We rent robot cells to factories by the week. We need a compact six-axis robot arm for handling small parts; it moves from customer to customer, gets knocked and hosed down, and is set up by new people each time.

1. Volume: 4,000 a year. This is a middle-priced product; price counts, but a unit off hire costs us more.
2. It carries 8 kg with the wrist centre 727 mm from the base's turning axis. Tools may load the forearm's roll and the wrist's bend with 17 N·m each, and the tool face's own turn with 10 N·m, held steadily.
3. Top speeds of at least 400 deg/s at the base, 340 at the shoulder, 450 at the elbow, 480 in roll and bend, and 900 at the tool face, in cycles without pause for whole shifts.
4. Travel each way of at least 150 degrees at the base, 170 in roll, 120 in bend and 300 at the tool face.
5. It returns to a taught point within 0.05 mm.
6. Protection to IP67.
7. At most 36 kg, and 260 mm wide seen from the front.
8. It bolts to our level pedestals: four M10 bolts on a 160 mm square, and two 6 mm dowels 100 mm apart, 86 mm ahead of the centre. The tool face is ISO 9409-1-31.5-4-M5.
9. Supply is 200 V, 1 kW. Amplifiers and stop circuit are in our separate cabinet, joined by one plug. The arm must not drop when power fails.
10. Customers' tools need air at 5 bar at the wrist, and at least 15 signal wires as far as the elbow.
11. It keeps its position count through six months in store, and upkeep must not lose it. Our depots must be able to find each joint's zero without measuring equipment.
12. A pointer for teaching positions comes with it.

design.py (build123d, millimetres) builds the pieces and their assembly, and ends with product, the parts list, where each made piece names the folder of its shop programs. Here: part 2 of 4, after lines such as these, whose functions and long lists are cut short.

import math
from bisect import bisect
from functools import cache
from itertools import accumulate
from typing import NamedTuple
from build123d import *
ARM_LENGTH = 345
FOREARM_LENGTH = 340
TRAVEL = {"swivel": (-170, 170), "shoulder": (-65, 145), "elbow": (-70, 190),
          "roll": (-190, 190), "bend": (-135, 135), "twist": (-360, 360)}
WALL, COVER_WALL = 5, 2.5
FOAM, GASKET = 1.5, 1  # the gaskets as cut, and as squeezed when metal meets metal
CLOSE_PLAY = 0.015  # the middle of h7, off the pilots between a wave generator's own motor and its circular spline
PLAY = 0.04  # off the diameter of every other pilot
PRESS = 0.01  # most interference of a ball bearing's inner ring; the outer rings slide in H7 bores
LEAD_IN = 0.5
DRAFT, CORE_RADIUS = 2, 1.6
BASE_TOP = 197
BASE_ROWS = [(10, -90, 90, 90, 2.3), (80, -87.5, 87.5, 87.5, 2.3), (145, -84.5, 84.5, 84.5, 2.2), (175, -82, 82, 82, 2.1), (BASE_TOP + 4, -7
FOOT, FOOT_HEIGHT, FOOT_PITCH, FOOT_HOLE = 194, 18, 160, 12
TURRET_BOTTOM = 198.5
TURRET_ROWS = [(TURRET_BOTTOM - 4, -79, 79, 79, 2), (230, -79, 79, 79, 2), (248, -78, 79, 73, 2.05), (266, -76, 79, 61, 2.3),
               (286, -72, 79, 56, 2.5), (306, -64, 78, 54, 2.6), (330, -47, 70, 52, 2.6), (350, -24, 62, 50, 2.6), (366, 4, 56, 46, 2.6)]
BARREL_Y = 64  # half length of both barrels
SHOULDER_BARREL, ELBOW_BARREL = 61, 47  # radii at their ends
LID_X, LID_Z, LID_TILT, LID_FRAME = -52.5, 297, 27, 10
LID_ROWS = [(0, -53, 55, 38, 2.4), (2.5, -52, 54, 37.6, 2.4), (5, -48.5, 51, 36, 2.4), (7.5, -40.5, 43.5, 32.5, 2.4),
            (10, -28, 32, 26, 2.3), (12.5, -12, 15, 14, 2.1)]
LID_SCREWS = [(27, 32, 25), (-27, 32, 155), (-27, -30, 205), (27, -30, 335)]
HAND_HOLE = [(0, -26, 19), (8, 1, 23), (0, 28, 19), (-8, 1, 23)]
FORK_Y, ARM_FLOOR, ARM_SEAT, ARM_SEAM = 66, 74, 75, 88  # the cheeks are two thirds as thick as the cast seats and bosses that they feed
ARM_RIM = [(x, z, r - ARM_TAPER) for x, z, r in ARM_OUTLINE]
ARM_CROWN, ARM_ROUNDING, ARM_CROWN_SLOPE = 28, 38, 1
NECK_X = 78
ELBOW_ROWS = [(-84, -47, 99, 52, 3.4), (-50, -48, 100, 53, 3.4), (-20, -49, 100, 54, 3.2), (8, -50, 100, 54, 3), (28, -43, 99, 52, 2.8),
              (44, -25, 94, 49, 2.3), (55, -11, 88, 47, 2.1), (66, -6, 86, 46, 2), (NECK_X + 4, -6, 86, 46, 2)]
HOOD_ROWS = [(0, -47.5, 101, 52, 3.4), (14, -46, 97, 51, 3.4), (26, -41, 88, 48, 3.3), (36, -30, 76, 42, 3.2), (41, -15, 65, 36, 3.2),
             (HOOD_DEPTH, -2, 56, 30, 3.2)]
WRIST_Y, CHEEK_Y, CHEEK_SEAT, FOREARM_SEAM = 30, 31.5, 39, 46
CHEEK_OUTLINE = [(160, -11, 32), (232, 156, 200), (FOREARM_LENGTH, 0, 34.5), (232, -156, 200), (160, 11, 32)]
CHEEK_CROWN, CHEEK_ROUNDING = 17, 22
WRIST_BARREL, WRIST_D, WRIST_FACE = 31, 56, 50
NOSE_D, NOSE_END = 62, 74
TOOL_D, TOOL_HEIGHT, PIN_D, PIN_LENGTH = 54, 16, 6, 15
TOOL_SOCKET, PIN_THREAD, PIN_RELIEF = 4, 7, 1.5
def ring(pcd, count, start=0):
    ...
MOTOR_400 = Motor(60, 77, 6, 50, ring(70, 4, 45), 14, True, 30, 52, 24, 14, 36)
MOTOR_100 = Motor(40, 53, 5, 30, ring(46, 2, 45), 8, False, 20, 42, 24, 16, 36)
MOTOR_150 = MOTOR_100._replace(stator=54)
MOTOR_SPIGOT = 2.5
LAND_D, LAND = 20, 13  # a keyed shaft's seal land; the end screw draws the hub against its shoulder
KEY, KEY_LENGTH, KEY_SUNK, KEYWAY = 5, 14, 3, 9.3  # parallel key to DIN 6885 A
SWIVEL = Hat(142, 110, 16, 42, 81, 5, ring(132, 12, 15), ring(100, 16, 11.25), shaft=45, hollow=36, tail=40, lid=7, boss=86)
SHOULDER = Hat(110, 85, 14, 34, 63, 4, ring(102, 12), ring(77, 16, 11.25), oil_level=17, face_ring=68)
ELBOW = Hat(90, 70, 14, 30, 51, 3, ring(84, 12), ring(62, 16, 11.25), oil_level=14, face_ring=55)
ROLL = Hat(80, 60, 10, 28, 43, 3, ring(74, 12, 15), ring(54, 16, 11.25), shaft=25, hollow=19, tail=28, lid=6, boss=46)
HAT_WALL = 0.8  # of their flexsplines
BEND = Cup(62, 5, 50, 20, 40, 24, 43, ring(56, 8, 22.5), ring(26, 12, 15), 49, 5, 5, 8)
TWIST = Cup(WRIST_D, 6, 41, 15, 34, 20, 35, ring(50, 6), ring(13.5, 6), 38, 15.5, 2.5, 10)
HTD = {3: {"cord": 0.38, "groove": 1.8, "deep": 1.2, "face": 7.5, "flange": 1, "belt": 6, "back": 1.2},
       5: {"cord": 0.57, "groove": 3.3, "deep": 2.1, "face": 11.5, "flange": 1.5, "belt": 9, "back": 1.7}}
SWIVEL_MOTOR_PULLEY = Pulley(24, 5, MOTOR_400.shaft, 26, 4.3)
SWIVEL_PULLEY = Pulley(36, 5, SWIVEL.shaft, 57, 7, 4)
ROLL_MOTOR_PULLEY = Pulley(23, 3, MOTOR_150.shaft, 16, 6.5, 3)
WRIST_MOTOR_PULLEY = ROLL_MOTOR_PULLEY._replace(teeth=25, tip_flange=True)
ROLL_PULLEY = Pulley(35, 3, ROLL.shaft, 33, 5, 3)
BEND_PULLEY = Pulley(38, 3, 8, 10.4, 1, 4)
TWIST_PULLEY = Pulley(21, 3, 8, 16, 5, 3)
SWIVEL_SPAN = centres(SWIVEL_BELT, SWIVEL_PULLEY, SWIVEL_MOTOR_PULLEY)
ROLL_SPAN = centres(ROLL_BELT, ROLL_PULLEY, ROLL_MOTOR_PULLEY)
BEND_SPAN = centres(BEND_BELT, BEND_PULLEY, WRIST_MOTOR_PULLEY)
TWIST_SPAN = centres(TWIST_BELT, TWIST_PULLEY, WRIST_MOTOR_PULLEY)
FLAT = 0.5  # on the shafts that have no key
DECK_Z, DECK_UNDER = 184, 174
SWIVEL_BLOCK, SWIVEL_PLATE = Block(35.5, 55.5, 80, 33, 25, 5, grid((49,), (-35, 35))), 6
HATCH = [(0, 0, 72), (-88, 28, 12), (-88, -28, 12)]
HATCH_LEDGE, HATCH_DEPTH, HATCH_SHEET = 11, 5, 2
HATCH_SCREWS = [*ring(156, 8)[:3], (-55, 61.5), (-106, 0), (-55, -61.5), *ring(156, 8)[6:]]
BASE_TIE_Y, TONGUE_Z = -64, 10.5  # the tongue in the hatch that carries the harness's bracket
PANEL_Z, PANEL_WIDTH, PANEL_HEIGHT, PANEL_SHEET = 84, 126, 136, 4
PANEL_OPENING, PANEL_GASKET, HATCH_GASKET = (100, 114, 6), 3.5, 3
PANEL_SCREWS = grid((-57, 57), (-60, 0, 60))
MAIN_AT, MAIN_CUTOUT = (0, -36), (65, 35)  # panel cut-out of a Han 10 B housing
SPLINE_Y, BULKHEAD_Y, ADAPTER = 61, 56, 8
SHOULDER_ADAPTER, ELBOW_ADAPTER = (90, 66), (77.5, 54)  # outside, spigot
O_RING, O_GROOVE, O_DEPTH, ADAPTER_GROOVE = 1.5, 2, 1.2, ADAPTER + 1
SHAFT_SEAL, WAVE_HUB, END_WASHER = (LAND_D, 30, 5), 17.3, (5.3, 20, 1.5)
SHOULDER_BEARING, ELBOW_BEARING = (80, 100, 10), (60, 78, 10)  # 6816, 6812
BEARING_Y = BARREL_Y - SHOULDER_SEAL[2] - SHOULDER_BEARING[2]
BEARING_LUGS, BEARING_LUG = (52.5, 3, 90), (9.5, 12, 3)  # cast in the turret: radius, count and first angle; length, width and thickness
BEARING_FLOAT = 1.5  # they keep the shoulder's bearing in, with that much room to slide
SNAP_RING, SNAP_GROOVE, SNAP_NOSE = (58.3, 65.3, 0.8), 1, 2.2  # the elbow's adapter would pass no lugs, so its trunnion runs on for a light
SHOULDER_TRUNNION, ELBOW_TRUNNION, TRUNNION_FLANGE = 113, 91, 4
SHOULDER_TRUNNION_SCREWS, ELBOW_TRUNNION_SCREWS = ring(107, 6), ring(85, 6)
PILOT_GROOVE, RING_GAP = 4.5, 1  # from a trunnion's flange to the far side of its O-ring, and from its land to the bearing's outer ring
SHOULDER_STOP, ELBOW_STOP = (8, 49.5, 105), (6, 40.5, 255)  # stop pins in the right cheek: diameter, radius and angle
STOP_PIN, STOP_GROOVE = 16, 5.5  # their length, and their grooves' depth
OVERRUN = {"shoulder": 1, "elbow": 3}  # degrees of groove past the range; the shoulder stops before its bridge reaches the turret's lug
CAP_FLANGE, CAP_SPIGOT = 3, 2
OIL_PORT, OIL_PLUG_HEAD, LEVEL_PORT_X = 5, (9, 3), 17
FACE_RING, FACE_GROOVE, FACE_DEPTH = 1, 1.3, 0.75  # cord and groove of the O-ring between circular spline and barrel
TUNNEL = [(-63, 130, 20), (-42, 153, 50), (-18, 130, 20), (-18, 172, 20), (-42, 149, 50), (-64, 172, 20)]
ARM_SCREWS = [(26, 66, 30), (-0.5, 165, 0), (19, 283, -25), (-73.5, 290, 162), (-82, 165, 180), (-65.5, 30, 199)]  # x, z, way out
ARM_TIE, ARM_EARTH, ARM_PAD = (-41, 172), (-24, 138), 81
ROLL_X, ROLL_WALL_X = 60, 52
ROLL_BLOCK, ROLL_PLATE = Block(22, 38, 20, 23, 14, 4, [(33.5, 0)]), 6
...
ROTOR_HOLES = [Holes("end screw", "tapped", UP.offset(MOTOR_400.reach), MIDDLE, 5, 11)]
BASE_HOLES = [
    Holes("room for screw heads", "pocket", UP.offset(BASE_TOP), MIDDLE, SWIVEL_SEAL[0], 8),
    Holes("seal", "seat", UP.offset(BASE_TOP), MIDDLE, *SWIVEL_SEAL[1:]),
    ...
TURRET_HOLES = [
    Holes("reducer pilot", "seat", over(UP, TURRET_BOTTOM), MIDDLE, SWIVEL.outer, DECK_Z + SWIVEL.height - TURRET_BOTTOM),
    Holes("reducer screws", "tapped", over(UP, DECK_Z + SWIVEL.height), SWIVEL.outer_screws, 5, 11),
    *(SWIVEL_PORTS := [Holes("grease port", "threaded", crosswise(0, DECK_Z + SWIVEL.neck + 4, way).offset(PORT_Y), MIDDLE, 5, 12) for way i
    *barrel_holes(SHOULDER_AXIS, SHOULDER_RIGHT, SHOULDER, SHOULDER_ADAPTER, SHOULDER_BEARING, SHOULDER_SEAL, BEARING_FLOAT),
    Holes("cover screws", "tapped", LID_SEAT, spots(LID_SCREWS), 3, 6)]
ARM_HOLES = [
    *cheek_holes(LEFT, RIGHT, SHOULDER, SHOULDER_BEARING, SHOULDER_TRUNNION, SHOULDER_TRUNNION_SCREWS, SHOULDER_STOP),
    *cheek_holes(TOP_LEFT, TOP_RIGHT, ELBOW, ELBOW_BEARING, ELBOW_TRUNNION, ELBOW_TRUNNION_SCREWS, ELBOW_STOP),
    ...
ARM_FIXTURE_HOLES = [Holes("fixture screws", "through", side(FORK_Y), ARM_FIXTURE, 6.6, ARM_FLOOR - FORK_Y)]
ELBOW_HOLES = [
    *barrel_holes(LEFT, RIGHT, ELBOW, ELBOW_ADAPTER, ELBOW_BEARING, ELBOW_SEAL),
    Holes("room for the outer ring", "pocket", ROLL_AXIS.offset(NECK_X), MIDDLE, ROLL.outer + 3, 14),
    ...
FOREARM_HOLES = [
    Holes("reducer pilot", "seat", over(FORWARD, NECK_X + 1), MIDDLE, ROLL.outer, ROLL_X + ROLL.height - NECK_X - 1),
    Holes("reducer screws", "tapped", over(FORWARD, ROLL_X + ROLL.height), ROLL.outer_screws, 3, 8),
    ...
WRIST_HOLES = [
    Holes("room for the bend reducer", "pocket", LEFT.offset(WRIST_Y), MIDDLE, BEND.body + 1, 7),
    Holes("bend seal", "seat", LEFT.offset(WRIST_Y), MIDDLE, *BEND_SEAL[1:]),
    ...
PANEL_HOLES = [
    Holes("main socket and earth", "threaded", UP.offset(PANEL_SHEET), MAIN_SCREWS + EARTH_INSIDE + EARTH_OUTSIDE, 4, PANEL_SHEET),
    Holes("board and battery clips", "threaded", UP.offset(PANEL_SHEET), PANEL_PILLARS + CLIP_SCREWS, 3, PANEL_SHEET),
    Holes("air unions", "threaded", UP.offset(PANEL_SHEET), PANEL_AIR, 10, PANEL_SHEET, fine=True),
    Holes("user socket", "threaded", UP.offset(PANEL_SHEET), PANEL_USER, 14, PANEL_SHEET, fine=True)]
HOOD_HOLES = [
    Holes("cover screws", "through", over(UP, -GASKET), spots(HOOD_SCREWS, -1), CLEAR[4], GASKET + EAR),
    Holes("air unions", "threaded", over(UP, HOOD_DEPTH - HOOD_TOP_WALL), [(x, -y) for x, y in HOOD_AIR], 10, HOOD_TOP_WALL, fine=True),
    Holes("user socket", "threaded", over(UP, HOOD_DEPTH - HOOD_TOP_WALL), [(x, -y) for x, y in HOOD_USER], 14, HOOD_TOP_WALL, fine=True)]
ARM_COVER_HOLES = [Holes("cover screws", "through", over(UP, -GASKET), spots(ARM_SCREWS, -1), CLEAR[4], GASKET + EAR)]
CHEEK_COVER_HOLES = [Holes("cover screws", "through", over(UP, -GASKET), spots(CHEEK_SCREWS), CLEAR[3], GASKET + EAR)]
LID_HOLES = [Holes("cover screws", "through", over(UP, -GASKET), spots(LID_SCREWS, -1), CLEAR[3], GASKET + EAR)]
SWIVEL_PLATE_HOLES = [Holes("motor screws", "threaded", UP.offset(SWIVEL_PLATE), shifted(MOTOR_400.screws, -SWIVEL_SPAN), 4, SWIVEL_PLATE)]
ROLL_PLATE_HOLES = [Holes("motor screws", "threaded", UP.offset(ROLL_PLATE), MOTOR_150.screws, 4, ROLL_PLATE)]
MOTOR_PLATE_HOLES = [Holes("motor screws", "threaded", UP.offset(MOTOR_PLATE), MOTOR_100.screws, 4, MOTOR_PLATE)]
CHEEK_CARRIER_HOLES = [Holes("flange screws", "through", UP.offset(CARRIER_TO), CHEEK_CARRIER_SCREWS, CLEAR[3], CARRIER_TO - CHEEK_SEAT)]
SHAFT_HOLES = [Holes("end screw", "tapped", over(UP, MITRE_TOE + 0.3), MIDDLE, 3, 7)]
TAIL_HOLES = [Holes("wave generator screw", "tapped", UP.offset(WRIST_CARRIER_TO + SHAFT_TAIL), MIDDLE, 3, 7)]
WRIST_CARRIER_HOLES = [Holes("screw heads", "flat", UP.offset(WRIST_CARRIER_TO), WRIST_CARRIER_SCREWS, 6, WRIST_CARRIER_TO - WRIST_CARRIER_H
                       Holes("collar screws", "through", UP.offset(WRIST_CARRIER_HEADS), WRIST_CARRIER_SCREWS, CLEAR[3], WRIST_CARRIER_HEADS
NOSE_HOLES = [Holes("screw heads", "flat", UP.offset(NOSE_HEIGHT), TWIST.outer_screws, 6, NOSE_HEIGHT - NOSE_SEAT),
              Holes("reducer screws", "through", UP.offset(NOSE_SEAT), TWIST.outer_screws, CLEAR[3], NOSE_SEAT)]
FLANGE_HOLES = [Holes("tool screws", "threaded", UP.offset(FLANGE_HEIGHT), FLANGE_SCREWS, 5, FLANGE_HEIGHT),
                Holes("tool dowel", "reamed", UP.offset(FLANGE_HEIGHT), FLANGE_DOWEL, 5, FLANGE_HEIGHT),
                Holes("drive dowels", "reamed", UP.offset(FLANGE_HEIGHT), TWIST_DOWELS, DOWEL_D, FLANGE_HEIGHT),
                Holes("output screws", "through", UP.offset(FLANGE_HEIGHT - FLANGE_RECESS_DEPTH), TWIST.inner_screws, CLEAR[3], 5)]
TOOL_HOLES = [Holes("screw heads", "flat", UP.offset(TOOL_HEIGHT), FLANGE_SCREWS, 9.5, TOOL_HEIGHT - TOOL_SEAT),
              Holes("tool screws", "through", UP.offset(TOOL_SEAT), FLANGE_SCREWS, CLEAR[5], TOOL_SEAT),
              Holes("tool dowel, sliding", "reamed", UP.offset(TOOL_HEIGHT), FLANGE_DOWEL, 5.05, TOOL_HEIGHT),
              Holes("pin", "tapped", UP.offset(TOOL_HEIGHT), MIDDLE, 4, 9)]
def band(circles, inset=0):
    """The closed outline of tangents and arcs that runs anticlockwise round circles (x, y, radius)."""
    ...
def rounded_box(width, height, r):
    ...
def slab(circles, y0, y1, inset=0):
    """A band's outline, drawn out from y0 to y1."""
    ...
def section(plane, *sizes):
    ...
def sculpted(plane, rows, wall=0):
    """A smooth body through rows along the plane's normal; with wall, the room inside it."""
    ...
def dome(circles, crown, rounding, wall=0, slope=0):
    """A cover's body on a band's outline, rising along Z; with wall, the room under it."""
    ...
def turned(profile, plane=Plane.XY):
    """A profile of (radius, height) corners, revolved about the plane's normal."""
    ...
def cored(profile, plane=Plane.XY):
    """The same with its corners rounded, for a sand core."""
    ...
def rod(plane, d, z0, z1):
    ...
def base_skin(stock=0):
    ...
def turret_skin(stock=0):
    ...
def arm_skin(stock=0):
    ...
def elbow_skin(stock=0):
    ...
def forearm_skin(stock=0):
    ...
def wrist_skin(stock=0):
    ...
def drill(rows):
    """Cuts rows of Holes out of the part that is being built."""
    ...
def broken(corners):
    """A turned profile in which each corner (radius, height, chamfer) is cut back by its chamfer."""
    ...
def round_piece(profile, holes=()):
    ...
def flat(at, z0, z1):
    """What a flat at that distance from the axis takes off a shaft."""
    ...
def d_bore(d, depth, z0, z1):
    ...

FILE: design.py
def keyway(length):
    return Solid.make_box(KEYWAY, KEY, length, Plane((0, -KEY / 2, 0)))


def grooved(profile, holes, d, z):
    """A turned piece with an O-ring's groove, from z upward, in its pilot of diameter d."""
    with BuildPart() as piece:
        add(round_piece(profile, holes))
        with BuildSketch(UP.offset(z)):
            Circle(d / 2)
            Circle(d / 2 - O_DEPTH, mode=Mode.SUBTRACT)
        extrude(amount=O_GROOVE, mode=Mode.SUBTRACT)
    return piece.part


def stop_groove(stop, joint, inset=0):
    """The arc in a barrel's face in which the lower arm's stop pin runs."""
    (d, radius, angle), (low, high), past = stop, TRAVEL[joint], OVERRUN[joint]
    with BuildSketch() as groove:
        SlotArc(Edge.make_circle(radius, start_angle=angle - high - past, end_angle=angle - low + past), d + 1 - 2 * inset)
    return groove.face()


def ears(screws, d, length=10):
    """Round-ended tongues that run outward from a cover's screws."""
    return [Pos(x, y) * Rot(0, 0, way) * Face(band([(0, 0, d / 2), (length, 0, d / 2)])) for x, y, way in screws]


def inside_rim(outline, screws, boss):
    """The face within a rim that has a boss at each screw."""
    with BuildSketch() as inside:
        add(Face(outline))
        add(ears(screws, boss), mode=Mode.SUBTRACT)
    return inside.face()


# ---------------------------------------------------------------- Castings. Each room is what a sand core leaves

@cache
def base_room():
    with BuildPart() as room:
        add(sculpted(UPWARD, BASE_ROWS, WALL + 1))
        split(bisect_by=UP.offset(FOOT_HEIGHT))
        split(bisect_by=UP.offset(DECK_UNDER - 2), keep=Keep.BOTTOM)
        fillet(room.faces().sort_by(Axis.Z)[-1].edges(), 3)
        with BuildPart() as bay:
            with BuildSketch(PANEL_SEAT.offset(-13)):
                RectangleRounded(116, 2 * (PANEL_Z - FOOT_HEIGHT), 8)
            extrude(amount=-75)
            fillet(bay.faces().sort_by(Axis.X)[0].edges(), 3)
        with BuildSketch(PANEL_SEAT):
            RectangleRounded(*PANEL_OPENING)
        extrude(amount=14, both=True)
        extrude(Face(UP.offset(-14) * band(HATCH)), FOOT_HEIGHT + 15)
        with BuildSketch(Plane((0, BASE_TIE_Y - 6.5, FOOT_HEIGHT))):
            RectangleRounded(BRACKET_WIDTH, 24, 4)
        extrude(amount=TONGUE_Z - 2 - FOOT_HEIGHT, mode=Mode.SUBTRACT)
        add(cored([(0, 160), (41, 160), (41, DECK_Z + 2), (52, DECK_Z + 2), (52, BASE_TOP - 6), (70, BASE_TOP - 6), (70, BASE_TOP + 14), (0, BASE_TOP + 14)]))
    return room.part


def make_base():
    with BuildPart() as base:
        add(base_skin())
        add(base_room(), mode=Mode.SUBTRACT)
        extrude(Face(band(HATCH, -HATCH_LEDGE - 0.5)), HATCH_DEPTH, mode=Mode.SUBTRACT)
        extrude(Face(band(HATCH, -HATCH_GASKET)), HATCH_DEPTH + GASKET, mode=Mode.SUBTRACT)
        extrude(PANEL_SEAT * Face(band(rounded_box(*PANEL_OPENING), -PANEL_GASKET)), -GASKET, mode=Mode.SUBTRACT)
        drill(BASE_HOLES + BASE_ZERO)
    return base.part


def barrel_room(plane, inside, adapter, bearing):
    """The motor's room in a barrel, with stock in both bores."""
    small, large, reach = adapter[1] / 2 - 2, bearing[1] / 2 - 2, BARREL_Y + 14
    return cored([(0, -reach), (small, -reach), (small, 2 - BULKHEAD_Y), (inside, 2 - BULKHEAD_Y),
                  (inside, BEARING_Y - 1), (large, BEARING_Y - 1), (large, reach), (0, reach)], plane)


@cache
def turret_room():
    seat = DECK_Z + SWIVEL.height
    with BuildPart() as room:
        add(sculpted(UPWARD, TURRET_ROWS, WALL + 1))
        split(bisect_by=UP.offset(seat + 17))
        fillet(room.faces().sort_by(Axis.Z)[0].edges(), 2)
        split(bisect_by=LID_SEAT.offset(-LID_FRAME), keep=Keep.BOTTOM)
        extrude(LID_SEAT.offset(-LID_FRAME - 1) * Face(band(HAND_HOLE)), LID_FRAME + 16)
        add(barrel_room(SHOULDER_AXIS.rotated((0, 90, 0)), SHOULDER_BARREL - WALL, SHOULDER_ADAPTER, SHOULDER_BEARING))
        with BuildSketch(SHOULDER_AXIS.offset(BEARING_Y - BEARING_FLOAT - BEARING_LUG[2])):
            with PolarLocations(*BEARING_LUGS):
                RectangleRounded(*BEARING_LUG[:2], CORE_RADIUS)
        extrude(amount=BEARING_LUG[2] + 2 * CORE_RADIUS, mode=Mode.SUBTRACT)
        add(cored([(0, TURRET_BOTTOM - 14), (69, TURRET_BOTTOM - 14), (69, seat - 2), (59, seat - 2), (59, seat + 20), (0, seat + 20)]))
    return room.part


def make_turret():
    with BuildPart() as turret:
        add(turret_skin())
        add(turret_room(), mode=Mode.SUBTRACT)
        extrude(SHOULDER_RIGHT.offset(BARREL_Y) * stop_groove(SHOULDER_STOP, "shoulder"), -STOP_GROOVE, mode=Mode.SUBTRACT)
        drill(TURRET_HOLES + TURRET_ZERO)
    return turret.part


@cache
def arm_room(way):
    """The pocket in the left (1) or right (-1) side of the lower arm."""
    plane = side(way * (ARM_FLOOR - 1))
    bores = (SHOULDER_BEARING[1], ELBOW_BEARING[1]) if way > 0 else (SHOULDER.inner + 2, ELBOW.inner + 2)
    with BuildPart() as room:
        add(slab(ARM_RIM, way * ARM_FLOOR, way * (ARM_SEAM + 14), WALL + 0.5))
        fillet(room.faces().sort_by(Axis((0, 0, 0), (0, way, 0)))[0].edges(), 2)
        if way > 0:
            add(slab([(ARM_TIE[0], ARM_TIE[1] + z, 6) for z in (-8, 8)], FORK_Y, ARM_PAD + 2), mode=Mode.SUBTRACT)
            add(rod(crosswise(*ARM_EARTH), 10, FORK_Y, ARM_PAD + 2), mode=Mode.SUBTRACT)
        else:
            for rib in ([(0, 0, 2), (-66, 112, 2)], [(0, 0, 2), (-16, 112, 2)], [(0, ARM_LENGTH, 2), (-70, 190, 2)], [(0, ARM_LENGTH, 2), (-24, 190, 2)]):
                add(slab(rib, -FORK_Y, 4 - ARM_SEAM), mode=Mode.SUBTRACT)
            add(slab(TUNNEL, -ARM_SEAM, FORK_Y))
        for boss in ears(ARM_SCREWS, 12):
            extrude(plane * boss, 32, dir=(0, way, 0), mode=Mode.SUBTRACT)
        for z, pad, bore in zip((0, ARM_LENGTH), (SHOULDER_TRUNNION, ELBOW_TRUNNION), bores):
            axis = crosswise(0, z, way)
            add(rod(axis, pad + 6, FORK_Y, ARM_SEAT + 2), mode=Mode.SUBTRACT)
            add(rod(axis, bore - 4, FORK_Y - 1, ARM_SEAM))
    return room.part


def make_lower_arm():
    with BuildPart() as arm:
        add(arm_skin())
        add([arm_room(1), arm_room(-1)], mode=Mode.SUBTRACT)
        drill(ARM_FIXTURE_HOLES + ARM_HOLES + ARM_ZERO)
    return arm.part


@cache
def elbow_room():
    with BuildPart() as room:
        add(sculpted(FORWARD, ELBOW_ROWS, ELBOW_WALL))
        split(bisect_by=FORWARD.offset(ROLL_WALL_X - 2), keep=Keep.BOTTOM)
        fillet(room.faces().sort_by(Axis.X)[-1].edges(), 3)
        for boss in ears(HOOD_SCREWS, 11):
            extrude(HOOD_SEAT.offset(-16) * boss, 60, mode=Mode.SUBTRACT)
        with BuildSketch(HOOD_SEAT.offset(-ROLL_TIE_BOSS)):
            with Locations((ROLL_TIE_X + 6, 0)):
                RectangleRounded(24, BRACKET_WIDTH, 4)
        extrude(amount=60, mode=Mode.SUBTRACT)
        add(barrel_room(LEFT.rotated((0, -90, 0)), ELBOW_BARREL - WALL - 1, ELBOW_ADAPTER, ELBOW_BEARING))
        add(cored([(0, 45), (21.5, 45), (21.5, NECK_X - 12), (39.5, NECK_X - 12), (39.5, NECK_X + 14), (0, NECK_X + 14)], ROLL_AXIS))
    return room.part


def make_elbow_housing():
    with BuildPart() as housing:
        add(elbow_skin())
        add(elbow_room(), mode=Mode.SUBTRACT)
        extrude(RIGHT.offset(BARREL_Y) * stop_groove(ELBOW_STOP, "elbow"), -STOP_GROOVE, mode=Mode.SUBTRACT)
        drill(ELBOW_HOLES + ELBOW_ZERO)
    return housing.part


def cheek_pocket():
    """The outline of the belts' pockets; it keeps a thick rim round the nose."""
    outline = [(x, z, r - 4.5 * (x == FOREARM_LENGTH)) for x, z, r in CHEEK_OUTLINE]
    with BuildSketch() as pocket:
        add(inside_rim(band(outline, 4), CHEEK_SCREWS, 9))
        fillet([v for v in pocket.vertices() if any(4.6 < math.dist((v.X, v.Y), s[:2]) < 6 for s in CHEEK_SCREWS)], 1)
    return pocket.face()


def plate_pads(span):
    """The outlines of the two pads under a wrist motor's plate."""
    return [[(FOREARM_LENGTH - span + x, z, 4.3) for x in (-6, 6)] for _, z in WRIST_PLATE_SCREWS]


@cache
def forearm_room(stock=0):
    rows = [(100, -40, 40, 39, 2.1), (125, -42, 42, 34, 3), (150, -43, 43, 31, 6), (230, -43, 43, 31, 6), (255, -27, 27, 31, 6), (274, -11, 11, 29, 4)]
    window = [(152, -24, 6), (232, -24, 6), (244, -16, 6), (244, 16, 6), (232, 24, 6), (152, 24, 6)]
    with BuildPart() as room:
        add(sculpted(FORWARD, rows))
        add(cored([(0, NECK_X - 13), (38, NECK_X - 13), (38, 86), (32, 86), (32, 104), (0, 104)], FORWARD))
        for way, bore, seat, span in ((1, BEND.body, BEND.outer, BEND_SPAN), (-1, CARRIER_PILOT, CHEEK_CARRIER_D + 1.5, TWIST_SPAN)):
            extrude(side(way * (FOREARM_SEAM + 20)) * cheek_pocket(), FOREARM_SEAM + 21 - CHEEK_SEAT, dir=(0, -way, 0))
            add(rod(crosswise(FOREARM_LENGTH, 0, way), seat, CHEEK_Y, CHEEK_SEAT + stock), mode=Mode.SUBTRACT)
            add([slab(pad, way * (CHEEK_SEAT - 2), way * (CHEEK_SEAT + stock)) for pad in plate_pads(span)], mode=Mode.SUBTRACT)
            add(rod(crosswise(FOREARM_LENGTH, 0, way), bore - 4, CHEEK_Y - 1, FOREARM_SEAM))
        add(slab(window, -FOREARM_SEAM, FOREARM_SEAM))
    return room.part


def make_forearm():
    with BuildPart() as forearm:
        add(forearm_skin())
        add(forearm_room(), mode=Mode.SUBTRACT)
        drill(FOREARM_HOLES + FOREARM_ZERO)
    return forearm.part


@cache
def wrist_room():
    with BuildPart() as room:
        add(cored([(0, -44), (14.5, -44), (14.5, 13.5), (7, 13.5), (7, 22), (18, 22), (18, 25.5), (23, 25.5), (23, 44), (0, 44)], LEFT))
        add(cored([(0, 0), (9, 0), (9, 29), (12.5, 29), (12.5, WRIST_FACE + 14), (0, WRIST_FACE + 14)], FORWARD))
    return room.part


def make_wrist_housing():
    with BuildPart() as housing:
        add(wrist_skin())
        add(wrist_room(), mode=Mode.SUBTRACT)
        drill(WRIST_HOLES + WRIST_ZERO)
    return housing.part


# ---------------------------------------------------------------- Die-cast covers and their gaskets

def notched(body, screws, d, floor):
    """A cover's body with a drafted notch over each screw."""
    with BuildPart() as part:
        add(body)
        for x, y, way in screws:
            wires = [Pos(x, y, z) * Rot(0, 0, way) * band([(0, 0, d / 2), (20, 0, d / 2 + 2)], (EAR - z) * math.tan(math.radians(3))) for z in (floor, 50)]
            notch = Solid.make_loft(wires, ruled=True)
            add(notch.fillet(0.5, notch.edges().group_by(Axis.Z)[0]), mode=Mode.SUBTRACT)
    return part.part


def cover_bodies(outer, room, screws, size):
    """A cover's outside, with a foot under each screw that sets the gasket's squeeze, and the room under it."""
    notch = 1.5 * size + 2
    feet = [rod(Plane((x, y, 0)), COVER_FOOT[size], -GASKET, 0) for x, y in spots(screws)]
    return notched(outer, screws, notch, EAR) + feet, notched(room, screws, notch + 2 * COVER_WALL, -1)


@cache
def arm_cover_bodies():
    outer, room = (dome(ARM_RIM, ARM_CROWN, ARM_ROUNDING, wall, ARM_CROWN_SLOPE) for wall in (0, COVER_WALL))
    return cover_bodies(outer, room, ARM_SCREWS, 4)


@cache
def forearm_cover_bodies():
    outer, room = (dome(CHEEK_OUTLINE, CHEEK_CROWN, CHEEK_ROUNDING, wall) for wall in (0, COVER_WALL))
    return cover_bodies(outer, room, CHEEK_SCREWS, 3)


def sculpted_cover_bodies(rows, top_wall, screws, size):
    shrink = 1 - top_wall / rows[-1][0]
    inner = [(z * shrink, low + COVER_WALL, high - COVER_WALL, half - COVER_WALL, n) for z, low, high, half, n in rows]
    return cover_bodies(sculpted(UP, rows), sculpted(UP, inner), screws, size)


@cache
def elbow_cover_bodies():
    return sculpted_cover_bodies(HOOD_ROWS, HOOD_TOP_WALL, HOOD_SCREWS, 4)


@cache
def turret_cover_bodies():
    return sculpted_cover_bodies(LID_ROWS, COVER_WALL, LID_SCREWS, 3)


def cover(bodies, holes):
    with BuildPart() as part:
        add(bodies[0])
        add(bodies[1], mode=Mode.SUBTRACT)
        drill(holes)
    return part.part


@cache
def make_right_arm_cover():
    return cover(arm_cover_bodies(), ARM_COVER_HOLES)


def make_left_arm_cover():
    with BuildPart() as part:
        add(make_right_arm_cover())
        mirror(about=Plane.XZ, mode=Mode.REPLACE)
    return part.part


def make_forearm_cover():
    return cover(forearm_cover_bodies(), CHEEK_COVER_HOLES)


def make_elbow_cover():
    return cover(elbow_cover_bodies(), HOOD_HOLES)


def make_turret_cover():
    return cover(turret_cover_bodies(), LID_HOLES)


def gasket(outline, opening, screws=(), size=4):
    """A closed-cell foam ring. It passes inside each screw, round the cover's foot."""
    with BuildPart() as part:
        with BuildSketch():
            add(Face(outline))
            add(inside_rim(opening, screws, COVER_FOOT[size] + 5.5) if screws else Face(opening), mode=Mode.SUBTRACT)
            if screws:
                with Locations(spots(screws)):
                    Circle(COVER_FOOT[size] / 2 + 0.2, mode=Mode.SUBTRACT)
        extrude(amount=FOAM)
    return part.part


def make_arm_gasket():
    return gasket(band(ARM_RIM, 0.2), band(ARM_RIM, 4), ARM_SCREWS)


def make_forearm_gasket():
    return gasket(band(CHEEK_OUTLINE, 0.2), band(CHEEK_OUTLINE, 3.2), CHEEK_SCREWS, 3)


def sculpted_gasket(rows, screws, size):
    _, low, high, half, n = rows[0]
    return gasket(*(section(UP, low + inset, high - inset, half - inset, n) for inset in (0.2, 3.5)), screws, size)


def make_elbow_gasket():
    return sculpted_gasket(HOOD_ROWS, HOOD_SCREWS, 4)


def make_turret_gasket():
    return sculpted_gasket(LID_ROWS, LID_SCREWS, 3)


def make_panel_gasket():
    return gasket(band(rounded_box(*PANEL_OPENING), 0.2 - PANEL_GASKET), band(rounded_box(*PANEL_OPENING)))


def make_bottom_gasket():
    return gasket(band(HATCH, 0.2 - HATCH_GASKET), band(HATCH))


# ---------------------------------------------------------------- Sheet metal and motor blocks

def make_bottom_plate():
    with BuildPart() as plate:
        with BuildSketch():
            add(Face(band(HATCH, -HATCH_LEDGE)))
            with Locations(HATCH_SCREWS):
                Circle(CLEAR[4] / 2, mode=Mode.SUBTRACT)
        extrude(amount=HATCH_SHEET)
    return plate.part


def make_connector_plate(holes=PANEL_HOLES):
    with BuildPart() as plate:
        with BuildSketch():
            RectangleRounded(PANEL_WIDTH, PANEL_HEIGHT, 8)
            with Locations(MAIN_AT):
                RectangleRounded(*MAIN_CUTOUT, 2, mode=Mode.SUBTRACT)
            with Locations(PANEL_SCREWS):
                Circle(CLEAR[4] / 2, mode=Mode.SUBTRACT)
        extrude(amount=PANEL_SHEET)
        drill(holes)
    return plate.part


def motor_plate(outline, thickness, openings, slots, screw, holes, throat=None):
    """A plate whose slots along X let the motor tension its belt. Its throat is open, so that it comes off the harness."""
    with BuildPart() as plate:
        with BuildSketch():
            add(Face(band(outline)))
            if throat:
                add(Face(band(throat)), mode=Mode.SUBTRACT)
            for x, d in openings:
                with Locations((x, 0)):
                    Circle(d / 2, mode=Mode.SUBTRACT)
            with Locations(slots):
                SlotCenterToCenter(3, CLEAR[screw], mode=Mode.SUBTRACT)
        extrude(amount=thickness)
        drill(holes)
    return plate.part


def block_slots(block):
    return [(y, way * x) for x, y in block.taps for way in (1, -1)]


def make_swivel_motor_plate(holes=SWIVEL_PLATE_HOLES):
    outline = [(36, -49, 8), (36, 49, 8), (-36, 49, 8), (-80, 25, 6), (-80, -25, 6), (-36, -49, 8)]
    return motor_plate(outline, SWIVEL_PLATE, [(-SWIVEL_SPAN, MOTOR_400.pilot + 0.3)], block_slots(SWIVEL_BLOCK), SWIVEL_BLOCK.screw, holes,
                       [(0, 0, 23), (60, 0, 23)])


def make_roll_motor_plate(holes=ROLL_PLATE_HOLES):
    outline = [(16, -16.5, 4.5), (16, 16.5, 4.5), (-22, 35, 4.5), (-34, 35, 4.5), (-34, -35, 4.5), (-22, -35, 4.5)]
    return motor_plate(outline, ROLL_PLATE, [(0, MOTOR_150.pilot + 0.3)], shifted(block_slots(ROLL_BLOCK), -ROLL_SPAN), ROLL_BLOCK.screw, holes,
                       [(-ROLL_SPAN, 0, 10.5), (-60, 0, 10.5)])

def make_wrist_motor_plate(holes=MOTOR_PLATE_HOLES):
    outline = [(17, -18, 4), (17, 18, 4), (4, 34.5, 4), (-4, 34.5, 4), (-17, 18, 4), (-17, -18, 4), (-4, -34.5, 4), (4, -34.5, 4)]
    return motor_plate(outline, MOTOR_PLATE, [(0, MOTOR_100.pilot + 0.3)], WRIST_PLATE_SCREWS, 4, holes)


def motor_block(unit, block):
    with BuildPart() as foot:
        with BuildSketch():
            with Locations((block.inner, 0)):
                Rectangle(block.outer - block.inner, block.width, align=(Align.MIN, Align.CENTER))
        extrude(amount=block.height)
        drill(block_holes(unit, block))
    return foot.part


def make_swivel_motor_block():
    return motor_block(SWIVEL, SWIVEL_BLOCK)


def make_roll_motor_block():
    return motor_block(ROLL, ROLL_BLOCK)


def bracket_outline(b, end, radius):
    """The corners of a bracket's foot, run on straight to end."""
    half = [*b.foot, (end, BRACKET_WIDTH / 2, radius)]
    return [(x, -y, r) for x, y, r in half] + half[::-1]


def bracket(b):
    """An angle whose leg is pierced for a cable tie."""
    t, top = BRACKET_SHEET, b.tie + BRACKET_HEAD
    corners = bracket_outline(b, b.reach - 2 * t, 0)
    with BuildPart() as angle:
        with BuildSketch(Plane.XZ) as profile:
            Polygon((0, 0), (b.reach, 0), (b.reach, top), (b.reach - t, top), (b.reach - t, t), (0, t), align=None)
            fillet(profile.vertices().sort_by_distance((b.reach, 0, 0))[0], 2 * t)
            fillet(profile.vertices().sort_by_distance((b.reach - t, t, 0))[0], t)
        extrude(amount=BRACKET_WIDTH / 2, both=True)
        fillet(angle.edges().filter_by(Axis.X).group_by(Axis.Z)[-1], BRACKET_CORNER)
        with BuildSketch() as foot:
            Polygon(*spots(corners), align=None)
            for x, y, radius in corners:
                if radius:
                    fillet(foot.vertices().sort_by_distance((x, y, 0))[0], radius)
        extrude(amount=t)
        with Locations(b.screws):
            Hole(CLEAR[b.screw] / 2)
        if b.wing:
            with BuildSketch(radial(b.reach, b.tie)):
                RectangleRounded(b.wing, 2 * BRACKET_HEAD, BRACKET_CORNER, align=(Align.MAX, Align.CENTER))
            extrude(amount=-t)
            fillet(angle.edges().filter_by(Axis.X).sort_by_distance((b.reach, -BRACKET_WIDTH / 2, b.tie - BRACKET_HEAD))[0], WING_ROOT)
        with BuildSketch(radial(b.reach, b.tie)):
            with Locations(b.tie_holes):
                Circle(TIE_HOLE / 2)
        extrude(amount=-t, mode=Mode.SUBTRACT)
    return angle.part


def make_short_bracket():
    return bracket(SHORT_BRACKET)


def make_tall_bracket():
    return bracket(TALL_BRACKET)


def make_winged_bracket():
    return bracket(WINGED_BRACKET)


def make_long_bracket():
    return bracket(LONG_BRACKET)


# ---------------------------------------------------------------- Turned pieces: (radius, height, chamfer) corners

def pilot(d, play=PLAY):
    return (d - play) / 2


def journal(bearing):
    """The radius of a bearing's seat, in the middle of k5."""
    return (bearing[0] + min(PRESS, bearing[0] / 2000)) / 2


def adapter_profile(outside, spigot):
    """The motor's face is z = 0."""
    c, top, seal, land = LEAD_IN, ADAPTER + 4.5, SHAFT_SEAL[1] / 2, pilot(spigot, CLOSE_PLAY)
    return broken([(MOTOR_400.pilot / 2, 0, c), (outside / 2, 0, c), (outside / 2, ADAPTER, c), (land, ADAPTER), (land, top, c),
                   (seal, top, c), (seal, top - SHAFT_SEAL[2]), (LAND_D / 2 + 1.5, top - SHAFT_SEAL[2]), (LAND_D / 2 + 1.5, 3), (MOTOR_400.pilot / 2, 3)])


def adapter(unit, outside, spigot):
    return grooved(adapter_profile(outside, spigot), adapter_holes(unit), spigot, ADAPTER_GROOVE)


def make_shoulder_adapter():
    return adapter(SHOULDER, *SHOULDER_ADAPTER)


def make_elbow_adapter():
    return adapter(ELBOW, *ELBOW_ADAPTER)


def cap_profile(unit):
    spigot, rim = pilot(unit.inner + 3), unit.outer / 2 - 0.2
    return broken([(0, -CAP_SPIGOT), (spigot, -CAP_SPIGOT, LEAD_IN), (spigot, 0), (rim, 0), (rim, CAP_FLANGE, 0.3), (0, CAP_FLANGE)])


def make_shoulder_cap():
    return round_piece(cap_profile(SHOULDER), cap_holes(SHOULDER))


def make_elbow_cap():
    return round_piece(cap_profile(ELBOW), cap_holes(ELBOW))


def trunnion_profile(flange, bearing, nose=0):
    """The flange bears on z = 0, the pilot runs on as the seal's land, and a nose stands beyond the bearing.
    The bore is flared at both ends for the harness."""
    tip, bore, seat, land = BEARING_Y - nose - ARM_SEAT, bearing[0] / 2 - 3.5, journal(bearing), pilot(bearing[1])
    shoulder, abutment = tip + nose + bearing[2], bearing[0] / 2 + 2.5
    return broken([(bore, tip + 6), (bore + 2.2, tip, 0.4), (seat, tip, LEAD_IN), (seat, shoulder), (abutment, shoulder),
                   (abutment, shoulder + RING_GAP), (land, shoulder + RING_GAP, 1), (land, 0),
                   (flange / 2, 0), (flange / 2, TRUNNION_FLANGE, 0.3), (bore, TRUNNION_FLANGE, 8)])


def make_shoulder_trunnion():
    return grooved(trunnion_profile(SHOULDER_TRUNNION, SHOULDER_BEARING), trunnion_holes(SHOULDER_TRUNNION_SCREWS), SHOULDER_BEARING[1], -PILOT_GROOVE)


def make_elbow_trunnion():
    with BuildPart() as trunnion:
        add(grooved(trunnion_profile(ELBOW_TRUNNION, ELBOW_BEARING, SNAP_NOSE), trunnion_holes(ELBOW_TRUNNION_SCREWS), ELBOW_BEARING[1], -PILOT_GROOVE))
        with BuildSketch(UP.offset(BEARING_Y - ARM_SEAT)):
            Circle(SNAP_RING[1] / 2)
            Circle(SNAP_RING[0] / 2, mode=Mode.SUBTRACT)
        extrude(amount=-SNAP_GROOVE, mode=Mode.SUBTRACT)
    return trunnion.part


def guide_profile(unit, reach):
    """A moulded tube with one degree of draft."""
    root, tip = unit.hollow / 2 - 0.4, -unit.height - unit.tail - 2
    end = root + tip * math.tan(math.radians(1))
    return broken([(end - GUIDE_WALL, tip, 0.7), (end, tip, 0.3), (root, 0, 0.3), (reach + 5, 0), (reach + 5, GUIDE_FLANGE), (root - GUIDE_WALL, GUIDE_FLANGE, 1.5)])


def make_swivel_guide_tube():
    return round_piece(guide_profile(SWIVEL, SWIVEL_GUIDE), guide_holes(SWIVEL_GUIDE))


def make_roll_guide_tube():
    return round_piece(guide_profile(ROLL, ROLL_GUIDE), guide_holes(ROLL_GUIDE))


def pulley_teeth(p):
    """Where a pulley's teeth begin and end."""
    start = p.hub + (0 if p.tip_flange else HTD[p.pitch]["flange"])
    return start, start + HTD[p.pitch]["face"]


def pulley_profile(p):
    (z0, z1), rim = pulley_teeth(p), math.ceil(2 * (p.radius + HTD[p.pitch]["back"])) / 2
    wheel = [(p.radius, z0), (p.radius, z1), (rim, z1), (rim, p.length)] if p.tip_flange else [(rim, p.hub), (rim, z0), (p.radius, z0), (p.radius, z1)]
    return broken([(p.bore / 2, 0, 0.3), (p.hub_d / 2, 0, 0.3), (p.hub_d / 2, p.hub), *wheel, (p.bore / 2, p.length, 0.3)])


def pulley(p):
    (z0, z1), belt = pulley_teeth(p), HTD[p.pitch]
    with BuildPart() as wheel:
        add(round_piece(pulley_profile(p), pulley_holes(p)))
        with BuildSketch(UP.offset(z0)):
            with PolarLocations(p.radius - belt["deep"] + belt["groove"] / 2 + 1, p.teeth):
                SlotCenterToCenter(2, belt["groove"])
        extrude(amount=z1 - z0, mode=Mode.SUBTRACT)
        if not p.screw:
            add(keyway(p.length), mode=Mode.SUBTRACT)
    return wheel.part


def make_swivel_motor_pulley():
    return pulley(SWIVEL_MOTOR_PULLEY)


def make_swivel_pulley():
    return pulley(SWIVEL_PULLEY)


def make_roll_motor_pulley():
    return pulley(ROLL_MOTOR_PULLEY)


def make_wrist_motor_pulley():
    return pulley(WRIST_MOTOR_PULLEY)


def make_roll_pulley():
    return pulley(ROLL_PULLEY)


def make_bend_pulley():
    return pulley(BEND_PULLEY)


def make_twist_pulley():
    return pulley(TWIST_PULLEY)


def carrier_profile(outside, end, between):
    """A cartridge for a mitre gear's shaft. The 688 bearing behind the gear lies on a shoulder; the other floats on a wave spring."""
    seat, width = SHAFT_BEARING[1] / 2, SHAFT_BEARING[2]
    floor, shoulder = end - width - SPRING_GAP, CARRIER_FROM + width
    return broken([(seat, CARRIER_FROM, 0.3), *outside, (seat, end, 0.3), (seat, floor), *between(floor, shoulder), (seat, shoulder)])


def cheek_carrier_profile():
    seat, land, shoulder, abutment = journal(WRIST_BEARING), pilot(CARRIER_PILOT), CARRIER_FROM + WRIST_BEARING[2], WRIST_BEARING[0] / 2 + 1.5
    seal, back = CROSS_SEAL[1] / 2, CROSS_SEAL_Y + CROSS_SEAL[2]
    outside = [(seat, CARRIER_FROM, LEAD_IN), (seat, shoulder), (abutment, shoulder), (abutment, shoulder + RING_GAP), (land, shoulder + RING_GAP, 1),
               (land, CHEEK_SEAT), (CHEEK_CARRIER_D / 2, CHEEK_SEAT), (CHEEK_CARRIER_D / 2, CARRIER_TO, 0.3)]
    return carrier_profile(outside, CARRIER_TO, lambda z1, z0: [(seal - 1.5, z1), (seal - 1.5, back), (seal, back), (seal, z0, 0.2)])


def wrist_carrier_profile():
    body, collar, bore = pilot(WRIST_CARRIER_D), TWIST.spigot_d / 2 - 0.3, SHAFT_BEARING[1] / 2 - 1.5
    outside = [(body, CARRIER_FROM, LEAD_IN), (body, WRIST_CARRIER_SEAT), (collar, WRIST_CARRIER_SEAT), (collar, WRIST_CARRIER_TO, 0.3)]
    return carrier_profile(outside, WRIST_CARRIER_TO, lambda z1, z0: [(bore, z1), (bore, z0)])


def make_cheek_carrier():
    return grooved(cheek_carrier_profile(), CHEEK_CARRIER_HOLES, CARRIER_PILOT, CHEEK_SEAT - PILOT_GROOVE)


def make_wrist_carrier():
    return round_piece(wrist_carrier_profile(), WRIST_CARRIER_HOLES)


def mitre_shaft_profile(collar):
    end = collar + SHAFT_TAIL
    tip, seat, tail = MITRE_TOE + 0.3, journal(SHAFT_BEARING), pilot(SHAFT_BEARING[0])
    return broken([(0, tip), (pilot(MITRE_BORE), tip, 0.3), (pilot(MITRE_BORE), CARRIER_FROM), (seat, CARRIER_FROM, 0.3), (seat, collar), (5, collar),
                   (5, collar + 1), (tail, collar + 1), (tail, end, 0.3), (0, end)])


def shaft_flats(collar):
    return [(MITRE_BORE / 2 - FLAT, MITRE_TOE, CARRIER_FROM), (SHAFT_BEARING[0] / 2 - FLAT, collar + 1, collar + SHAFT_TAIL)]


def mitre_shaft(collar, holes):
    with BuildPart() as shaft:
        add(round_piece(mitre_shaft_profile(collar), holes))
        add([flat(*sizes) for sizes in shaft_flats(collar)], mode=Mode.SUBTRACT)
    return shaft.part


def make_cross_shaft():
    return mitre_shaft(CARRIER_TO, SHAFT_HOLES)


def make_twist_shaft():
    return mitre_shaft(WRIST_CARRIER_TO, SHAFT_HOLES + TAIL_HOLES)


def nose_profile():
    bore = TWIST.body / 2
    return broken([(bore, 0, LEAD_IN), (WRIST_D / 2, 0), (NOSE_D / 2, 5), (NOSE_D / 2, 14), (NOSE_D / 2 - 2, NOSE_HEIGHT), (bore, NOSE_HEIGHT, LEAD_IN)])


def make_wrist_nose():
    return round_piece(nose_profile(), NOSE_HOLES + NOSE_ZERO)


def flange_profile():
    c, floor = LEAD_IN, FLANGE_HEIGHT - FLANGE_RECESS_DEPTH
    return broken([(0, -2), (pilot(FLANGE_SPIGOT), -2, c), (pilot(FLANGE_SPIGOT), 0), (FLANGE_PILOT / 2, 0), (FLANGE_PILOT / 2, FLANGE_HEIGHT, c),
                   (FLANGE_RECESS / 2, FLANGE_HEIGHT, c), (FLANGE_RECESS / 2, floor), (0, floor)])


def make_tool_flange():
    return round_piece(flange_profile(), FLANGE_HOLES)


def tool_profile():
    """Its socket is 40 H7, for the pilot of ISO 9409-1."""
    return broken([(0, 0), (FLANGE_D / 2, 0), (FLANGE_D / 2, -TOOL_SOCKET, LEAD_IN), (TOOL_D / 2, -TOOL_SOCKET, 1), (TOOL_D / 2, TOOL_HEIGHT, 1), (0, TOOL_HEIGHT)])


def make_tool_disc():
    return round_piece(tool_profile(), TOOL_HOLES)


def pin_profile():
    return broken([(0, -PIN_THREAD), (2, -PIN_THREAD, LEAD_IN), (2, -PIN_RELIEF), (1.5, -PIN_RELIEF), (1.5, 0), (PIN_D / 2, 0),
                   (PIN_D / 2, PIN_LENGTH - 5), (1, PIN_LENGTH), (0, PIN_LENGTH)])


def make_tool_pin():
    return round_piece(pin_profile())


# ---------------------------------------------------------------- Bought units

def tube(bore, outside, length):
    return round_piece([(bore / 2, 0), (outside / 2, 0), (outside / 2, length), (bore / 2, length)])


def motor_socket(m, encoder):
    """The mouth of a motor's power or encoder socket; the plug comes out along the plane's normal."""
    z = m.encoder / 2 - m.length if encoder else -m.stator - m.brake / 2
    face = (m.encoder_d if encoder else m.square) / 2
    if m.keyed and not encoder:
        return Plane((0, face + 7, z), x_dir=(1, 0, 0), z_dir=(0, 1, 0))
    way = 1 if m is MOTOR_400 else -1
    return Plane((5 * way, face + (3 if encoder else 4.5), z), x_dir=(0, 0, 1), z_dir=(way, 0, 0))


def add_socket(m, encoder):
    """JST GH 7 for the encoder and its screen, Micro-Fit 2x3 for phases, earth and brake."""
    (width, height), depth = ((10.2, 4.4), 3.2) if encoder else ((10.1, 7.1), 6.2)
    mouth = motor_socket(m, encoder).location
    add(mouth * Pos(-width / 2 - 1.2, -height / 2 - 1.2, -10) * Solid.make_box(width + 2.4, height + 2.4, 10))
    add(mouth * Pos(-width / 2, -height / 2, -depth) * Solid.make_box(width, height, depth), mode=Mode.SUBTRACT)


def motor_section(m):
    """The motor's body, cut back at the corners so that a driver reaches the flange screws."""
    across = 2 * math.hypot(*m.screws[0]) - 8.5
    with BuildSketch() as body:
        Rectangle(m.square, m.square)
        Rectangle(across, across, rotation=45, mode=Mode.INTERSECT)
    return body.face()


def make_stator(m):
    with BuildPart() as stator:
        with BuildSketch():
            Rectangle(m.square, m.square)
            Circle(m.corners / 2, mode=Mode.INTERSECT)
            with Locations(m.screws):
                Circle(CLEAR[4] / 2, mode=Mode.SUBTRACT)
        extrude(amount=-m.flange)
        extrude(motor_section(m), -m.stator)
        add(rod(UP, m.pilot - (CLOSE_PLAY if m.keyed else PLAY), 0, MOTOR_SPIGOT))
        add([rod(UP, m.shaft + PLAY, -m.stator, MOTOR_SPIGOT), rod(UP, m.square / 2 + 1, 3.9 - m.stator, -9.9)], mode=Mode.SUBTRACT)
        if m.keyed:
            add(rod(UP, LAND_D + PLAY, -10, MOTOR_SPIGOT), mode=Mode.SUBTRACT)
    return stator.part


def make_key():
    with BuildPart() as key:
        with BuildSketch():
            SlotOverall(KEY_LENGTH, KEY, rotation=90)
        extrude(amount=KEY)
    return key.part


def make_rotor(m):
    with BuildPart() as rotor:
        add([rod(UP, m.shaft - PLAY, m.encoder - m.length - 5, m.reach), rod(UP, m.square / 2, 4 - m.stator, -10)])
        if m.keyed:
            add(rod(UP, LAND_D - PLAY, -10, LAND))
            add(KEY_SEAT.location * make_key(), mode=Mode.SUBTRACT)
            drill(ROTOR_HOLES)
        else:
            add(flat(m.shaft / 2 - FLAT, 5, m.reach), mode=Mode.SUBTRACT)
    return rotor.part


def make_brake(m):
    with BuildPart() as brake:
        extrude(UP.offset(-m.stator) * motor_section(m), -m.brake)
        if m.keyed:
            chamfer(brake.edges().group_by(Axis.Z)[0], 7)
        add_socket(m, encoder=False)
        add(rod(UP, m.shaft + PLAY, -m.length, 0), mode=Mode.SUBTRACT)
    return brake.part


def make_encoder(m):
    with BuildPart() as encoder:
        add(rod(UP, m.encoder_d, -m.length, m.encoder - m.length))
        fillet(encoder.edges().group_by(Axis.Z)[0], 5 if m.keyed else 2)
        add_socket(m, encoder=True)
        add(rod(UP, m.shaft + 1, m.encoder - m.length - 6, 0), mode=Mode.SUBTRACT)
    return encoder.part


def race(radius, z0, z1):
    """The vee in which the crossed rollers run between two rings."""
    middle = (z0 + z1) / 2
    return [(radius, z0), (radius, middle - 1.5), (radius + 1.5, middle), (radius, middle + 1.5), (radius, z1)]


def brim(unit):
    """The height of a hat flexspline's diaphragm."""
    return unit.height - unit.lid - 4


def make_circular_spline(unit):
    teeth, top = unit.teeth_d / 2 + 0.05, brim(unit) - 0.5
    bore, outside = unit.shaft / 2 + PLAY / 2, pilot(unit.inner, PLAY if unit.hollow else CLOSE_PLAY)
    back = [(teeth, 1), (bore, 1), (bore, -8), (unit.boss / 2, -8), (unit.boss / 2, 0)] if unit.hollow else [(teeth, 0)]
    if groove := unit.face_ring / 2:
        back += [(groove, 0), (groove, FACE_DEPTH), (groove + FACE_GROOVE, FACE_DEPTH), (groove + FACE_GROOVE, 0)]
    return round_piece(broken([*back, (outside, 0, 0.3), *race(outside, unit.neck, top), (teeth + 1.5, top),
                               (teeth + 1.5, unit.neck - 1), (teeth, unit.neck - 1)]), spline_holes(unit))


def bolt_ring(unit, screw):
    return [Holes("flange screws", "through", UP.offset(unit.height), unit.outer_screws, CLEAR[screw], unit.height)]


def grease_ways(unit, z):
    """Radial drillings that meet the grease ports of the link round a hollow unit."""
    turn = 90 if unit is SWIVEL else 0
    return [Holes("grease way", "through", tangent(UP, unit.outer / 2, turn + half, z), MIDDLE, 3, (unit.outer - unit.inner) / 2 + 1)
            for half in (0, 180)]


def make_output_bearing(unit):
    inside = race(unit.inner / 2 + PLAY / 2, unit.neck, brim(unit) - 0.5)[-2::-1]
    profile = [(pilot(unit.outer), unit.neck, 0.3), (pilot(unit.outer), brim(unit)), (inside[0][0], brim(unit)), *inside]
    return round_piece(broken(profile), bolt_ring(unit, unit.screw) + (grease_ways(unit, unit.neck + 4) if unit is SWIVEL else []))


def make_flexspline(unit):
    teeth, z, top, recess = unit.teeth_d / 2, brim(unit), unit.height, unit.inner / 2 + 1.5
    if unit.hollow:
        bore = unit.shaft / 2 + PLAY / 2
        face = [(bore, top), (bore, top - unit.lid), (recess - 3, top - unit.lid), (recess - 3, top - 3), (recess, top - 3)]
    else:
        groove = unit.inner / 2 + 3
        face = [(groove + O_GROOVE, top), (groove + O_GROOVE, top - O_DEPTH), (groove, top - O_DEPTH), (groove, top), (recess, top)]
    profile = [(teeth - HAT_WALL, 1.5), (teeth, 1.5), (teeth, z), (pilot(unit.outer), z), (pilot(unit.outer), top, 0.3), *face,
               (recess, z + HAT_WALL), (teeth - HAT_WALL, z + HAT_WALL)]
    lid = lid_holes(unit, SWIVEL_GUIDE if unit is SWIVEL else ROLL_GUIDE) if unit.hollow else []
    return round_piece(broken(profile), bolt_ring(unit, unit.screw) + lid + (grease_ways(unit, top - 4) if unit is ROLL else []))


def make_wave_generator(unit):
    with BuildPart() as cam:
        if unit.hollow:
            add([rod(UP, unit.teeth_d - 1.7, 1.1, unit.neck - 2), rod(UP, unit.shaft - PLAY, -unit.tail, unit.height - 1)])
            add([rod(UP, unit.hollow, -unit.tail, unit.height), flat(unit.shaft / 2 - FLAT, -18, -9)], mode=Mode.SUBTRACT)
        else:
            add([rod(UP, unit.teeth_d - 1.7, 1.5, unit.neck - 2), rod(UP, 24, 0, WAVE_HUB)])
            add([rod(UP, MOTOR_400.shaft, 0, WAVE_HUB), keyway(WAVE_HUB)], mode=Mode.SUBTRACT)
    return cam.part


def cup_room(unit):
    """Where the room in a cup unit begins and ends: at its case's back wall, and at its flexspline's floor."""
    return unit.back - unit.spigot, unit.height - unit.disc - 0.8


BEND_CASE_HOLES = [Holes("grease inlet and vent", "threaded", over(UP, -BEND.spigot), BEND_PORTS, 3, BEND.back + 0.5)]
BEND_BEARINGS = (-BEND.spigot, cup_room(BEND)[1])  # its input shaft runs in a sealed 688 on each side of the cam


def make_cup_case(unit):
    rear, wall, teeth, floor = -unit.spigot, cup_room(unit)[0], unit.teeth_d / 2 + 0.05, unit.height - unit.disc
    bore = SHAFT_BEARING[1] / 2 if unit is BEND else 7.5
    profile = [(bore, rear), (pilot(unit.spigot_d), rear, 0.3), (pilot(unit.spigot_d), 0), (unit.outer / 2, 0), (unit.outer / 2, unit.flange),
               (pilot(unit.body), unit.flange), (pilot(unit.body), unit.shoulder, 0.3),
               *race(unit.output / 2 + PLAY / 2, floor + 0.5, unit.shoulder)[::-1], (teeth, floor + 0.5), (teeth, wall), (bore, wall)]
    return round_piece(broken(profile), bolt_ring(unit, 3) + (BEND_CASE_HOLES if unit is BEND else []))


def make_cup_output(unit):
    (wall, inside), teeth, floor, r, top = cup_room(unit), unit.teeth_d / 2, unit.height - unit.disc, pilot(unit.output), unit.height
    if unit is TWIST:  # the wave generator's screw goes in through the middle
        middle = [(FLANGE_SPIGOT / 2, top), (FLANGE_SPIGOT / 2, top - 2), (3.25, top - 2), (3.25, inside)]
    else:
        seat, shoulder = SHAFT_BEARING[1] / 2, inside + SHAFT_BEARING[2]
        middle = [(0, top), (0, shoulder + 0.5), (seat - 1, shoulder + 0.5), (seat - 1, shoulder), (seat, shoulder), (seat, inside)]
    profile = [(teeth - 0.8, inside), (teeth - 0.8, wall + 0.6), (teeth, wall + 0.6), (teeth, floor), (r, floor),
               *race(r, floor + 0.5, unit.shoulder)[1:-1], (r, top, 0.3), *middle]
    return round_piece(broken(profile), output_holes(unit))


def make_cup_wave_generator(unit):
    wall, inside = cup_room(unit)
    with BuildPart() as cam:
        add(rod(UP, unit.teeth_d - 1.7, wall + 1, wall + 7))
        if unit is TWIST:  # its screw draws the hub against the twist shaft's collar
            collar, end = WRIST_CARRIER_TO + 1 - WRIST_FACE, TWIST_HUB_END - WRIST_FACE
            add(rod(UP, 14, collar, end))
            add([d_bore(SHAFT_BEARING[0], FLAT, collar, end - TWIST_HUB_WALL), rod(UP, CLEAR[3], collar, end)], mode=Mode.SUBTRACT)
        else:
            add([rod(UP, 10, wall, inside), rod(UP, SHAFT_BEARING[0], -unit.spigot, inside + SHAFT_BEARING[2]),
                 rod(UP, BEND_PULLEY.bore - PLAY, BEND_Y - SHAFT_END, -unit.spigot)])
            add(flat(BEND_PULLEY.bore / 2 - FLAT, BEND_Y - SHAFT_END, -unit.spigot - 2), mode=Mode.SUBTRACT)
    return cam.part


def mitre_outline(z):
    """The teeth of a mitre gear where the plane z cuts them: involutes of the back cone, seen from the apex."""
    cone = MITRE_MODULE * MITRE_TEETH / math.sqrt(2)
    involute = lambda rise: math.tan(a := math.acos(cone * math.cos(math.radians(MITRE_PRESSURE)) / (cone + rise))) - a

    def point(tooth, flank, rise):
        rise *= MITRE_MODULE
        half = (math.pi * MITRE_MODULE - MITRE_BACKLASH) / (4 * cone) + involute(0) - involute(rise)
        turn, radius = math.tau * tooth / MITRE_TEETH + flank * half * math.sqrt(2), z * math.tan(math.pi / 4 + math.atan(rise / cone))
        return radius * math.cos(turn), radius * math.sin(turn), z

    edges = []
    for k in range(MITRE_TEETH):
        edges += [Edge.make_three_point_arc(*(point(k, -1, rise) for rise in (-1.25, 0, 1))), Edge.make_line(point(k, -1, 1), point(k, 1, 1)),
                  Edge.make_three_point_arc(*(point(k, 1, rise) for rise in (1, 0, -1.25))), Edge.make_line(point(k, 1, -1.25), point(k + 1, -1, -1.25))]
    return Wire(edges)


def make_mitre_gear():
    """The apex of its pitch cone is the origin."""
    # The ground teeth are curved, one gear's to the left and the other's to the right; both are drawn straight
    hub_end = CARRIER_FROM - MITRE_SHIM[2]
    with BuildPart() as gear:
        add(turned([(0, MITRE_TOE), (MITRE_TIP, MITRE_TOE), (MITRE_TIP, MITRE_BACK), (MITRE_HUB, MITRE_BACK), (MITRE_HUB, hub_end), (0, hub_end)]))
        add(Solid.make_loft([mitre_outline(MITRE_TOE - 1), mitre_outline(CARRIER_FROM + 1)], ruled=True), mode=Mode.INTERSECT)
        add(d_bore(MITRE_BORE, FLAT, 0, CARRIER_TO), mode=Mode.SUBTRACT)
    return gear.part


def make_belt(driven, driver, span):
    # The belt's back, without its teeth
    circles, belt = [(0, 0, driven.radius), (-span, 0, driver.radius)], HTD[driven.pitch]
    with BuildPart() as loop:
        with BuildSketch(UP.offset(pulley_teeth(driven)[0] + 0.5)):
            add(Face(band(circles, -belt["back"])))
            add(Face(band(circles)), mode=Mode.SUBTRACT)
        extrude(amount=belt["belt"])
    return loop.part


def make_inner_ring(bore, outside, width):
    with BuildPart() as part:
        add(tube(bore, bore + 0.32 * (outside - bore), width))
        with Locations((0, 0, width / 2)):
            Torus((bore + outside) / 4, (outside - bore) / 8 + 0.05, mode=Mode.SUBTRACT)
    return part.part


def make_outer_ring(bore, outside, width):
    """It slides in its seat, and the balls locate it in the inner ring's groove."""
    with BuildPart() as part:
        add(tube(bore + 0.32 * (outside - bore) + 0.1, outside, width))
        with Locations((0, 0, width / 2)):
            Torus((bore + outside) / 4, (outside - bore) / 8)
    return part.part


def make_lip_seal(shaft, bore, width):
    a, b = shaft / 2 - 0.1, bore / 2
    return round_piece([(a, 0.5), (a + 1.2, 0.5), (a + 1.6, width - 1.2), (b - 1.2, width - 1.2), (b - 1.2, 0), (b, 0), (b, width), (a + 0.7, width), (a, 1.5)])


def make_face_seal(bore, outside, seat):
    """Its lip leans outward, and presses on the turret's skirt."""
    a, b, top = bore / 2, outside / 2, seat + TURRET_BOTTOM - BASE_TOP + 0.2
    return round_piece([(a, 0), (b, 0), (b, seat - 0.4), (b - 1.4, seat - 0.4), (b + 0.8, top - 0.4), (b + 0.4, top), (a, seat - 0.2)])


def make_o_ring(bore, cord):
    with BuildPart() as o_ring:
        Torus((bore + cord) / 2, cord / 2)
    return o_ring.part


def hexagon(across, z0, z1):
    return Solid.extrude(Face(Wire.make_polygon([(x, y, z0) for x, y in ring(across / math.cos(math.pi / 6), 6)])), (0, 0, z1 - z0))


@cache
def make_cap_screw(d, length):
    head, key = {3: (5.5, 2.5), 4: (7, 3), 5: (8.5, 4), 10: (16, 8)}[d]
    with BuildPart() as screw:
        add(turned(broken([(0, -length), (d / 2, -length, 0.12 * d), (d / 2, 0), (head / 2, 0), (head / 2, d, 0.08 * d), (0, d)])))
        add(hexagon(key, 0.45 * d, d), mode=Mode.SUBTRACT)
    return screw.part


@cache
def make_button_screw(d, length):
    with BuildPart() as screw:
        add(turned(broken([(0, -length), (d / 2, -length, 0.12 * d), (d / 2, 0), (0.95 * d, 0), (0.86 * d, 0.22 * d), (0.39 * d, 0.55 * d), (0, 0.55 * d)])))
        add(hexagon(0.62 * d, 0.22 * d, d), mode=Mode.SUBTRACT)
    return screw.part


@cache
def make_set_screw(d, length):
    with BuildPart() as screw:
        add(turned(broken([(0, -length), (d / 2, -length, 0.12 * d), (d / 2, 0), (0, 0)])))
        add(hexagon(d / 2, -0.39 * length, 0), mode=Mode.SUBTRACT)
    return screw.part


@cache
def make_oil_plug():
    """Its sealing ring lies captive in the head's underside, and isn't drawn"""
    r, length, (head, height) = OIL_PORT / 2, CAP_FLANGE + CAP_SPIGOT, OIL_PLUG_HEAD
    with BuildPart() as plug:
        add(turned(broken([(0, -length), (r, -length, LEAD_IN), (r, 0), (head / 2, 0), (head / 2, height, 0.3), (0, height)])))
        add(hexagon(OIL_PORT / 2, 0.5, height), mode=Mode.SUBTRACT)
    return plug.part


def pillar_threads(d, length, stud):
    return [thread(d, 0, -stud, male=True), thread(d, length, max(length - 2.5 * d, 0.5))]


@cache
def make_pillar(d, length, stud):
    with BuildPart() as pillar:
        add([hexagon({3: 5.5, 4: 7}[d], 0, length), rod(UP, d, -stud, 0)])
        add(rod(UP, d, max(length - 2.5 * d, 0.5), length), mode=Mode.SUBTRACT)
    return pillar.part


def make_snap_ring():
    with BuildPart() as clip:
        add(tube(*SNAP_RING))
        with BuildSketch():
            Rectangle(SNAP_RING[1], 5, align=(Align.MIN, Align.CENTER))
        extrude(amount=SNAP_RING[2], mode=Mode.SUBTRACT)
    return clip.part
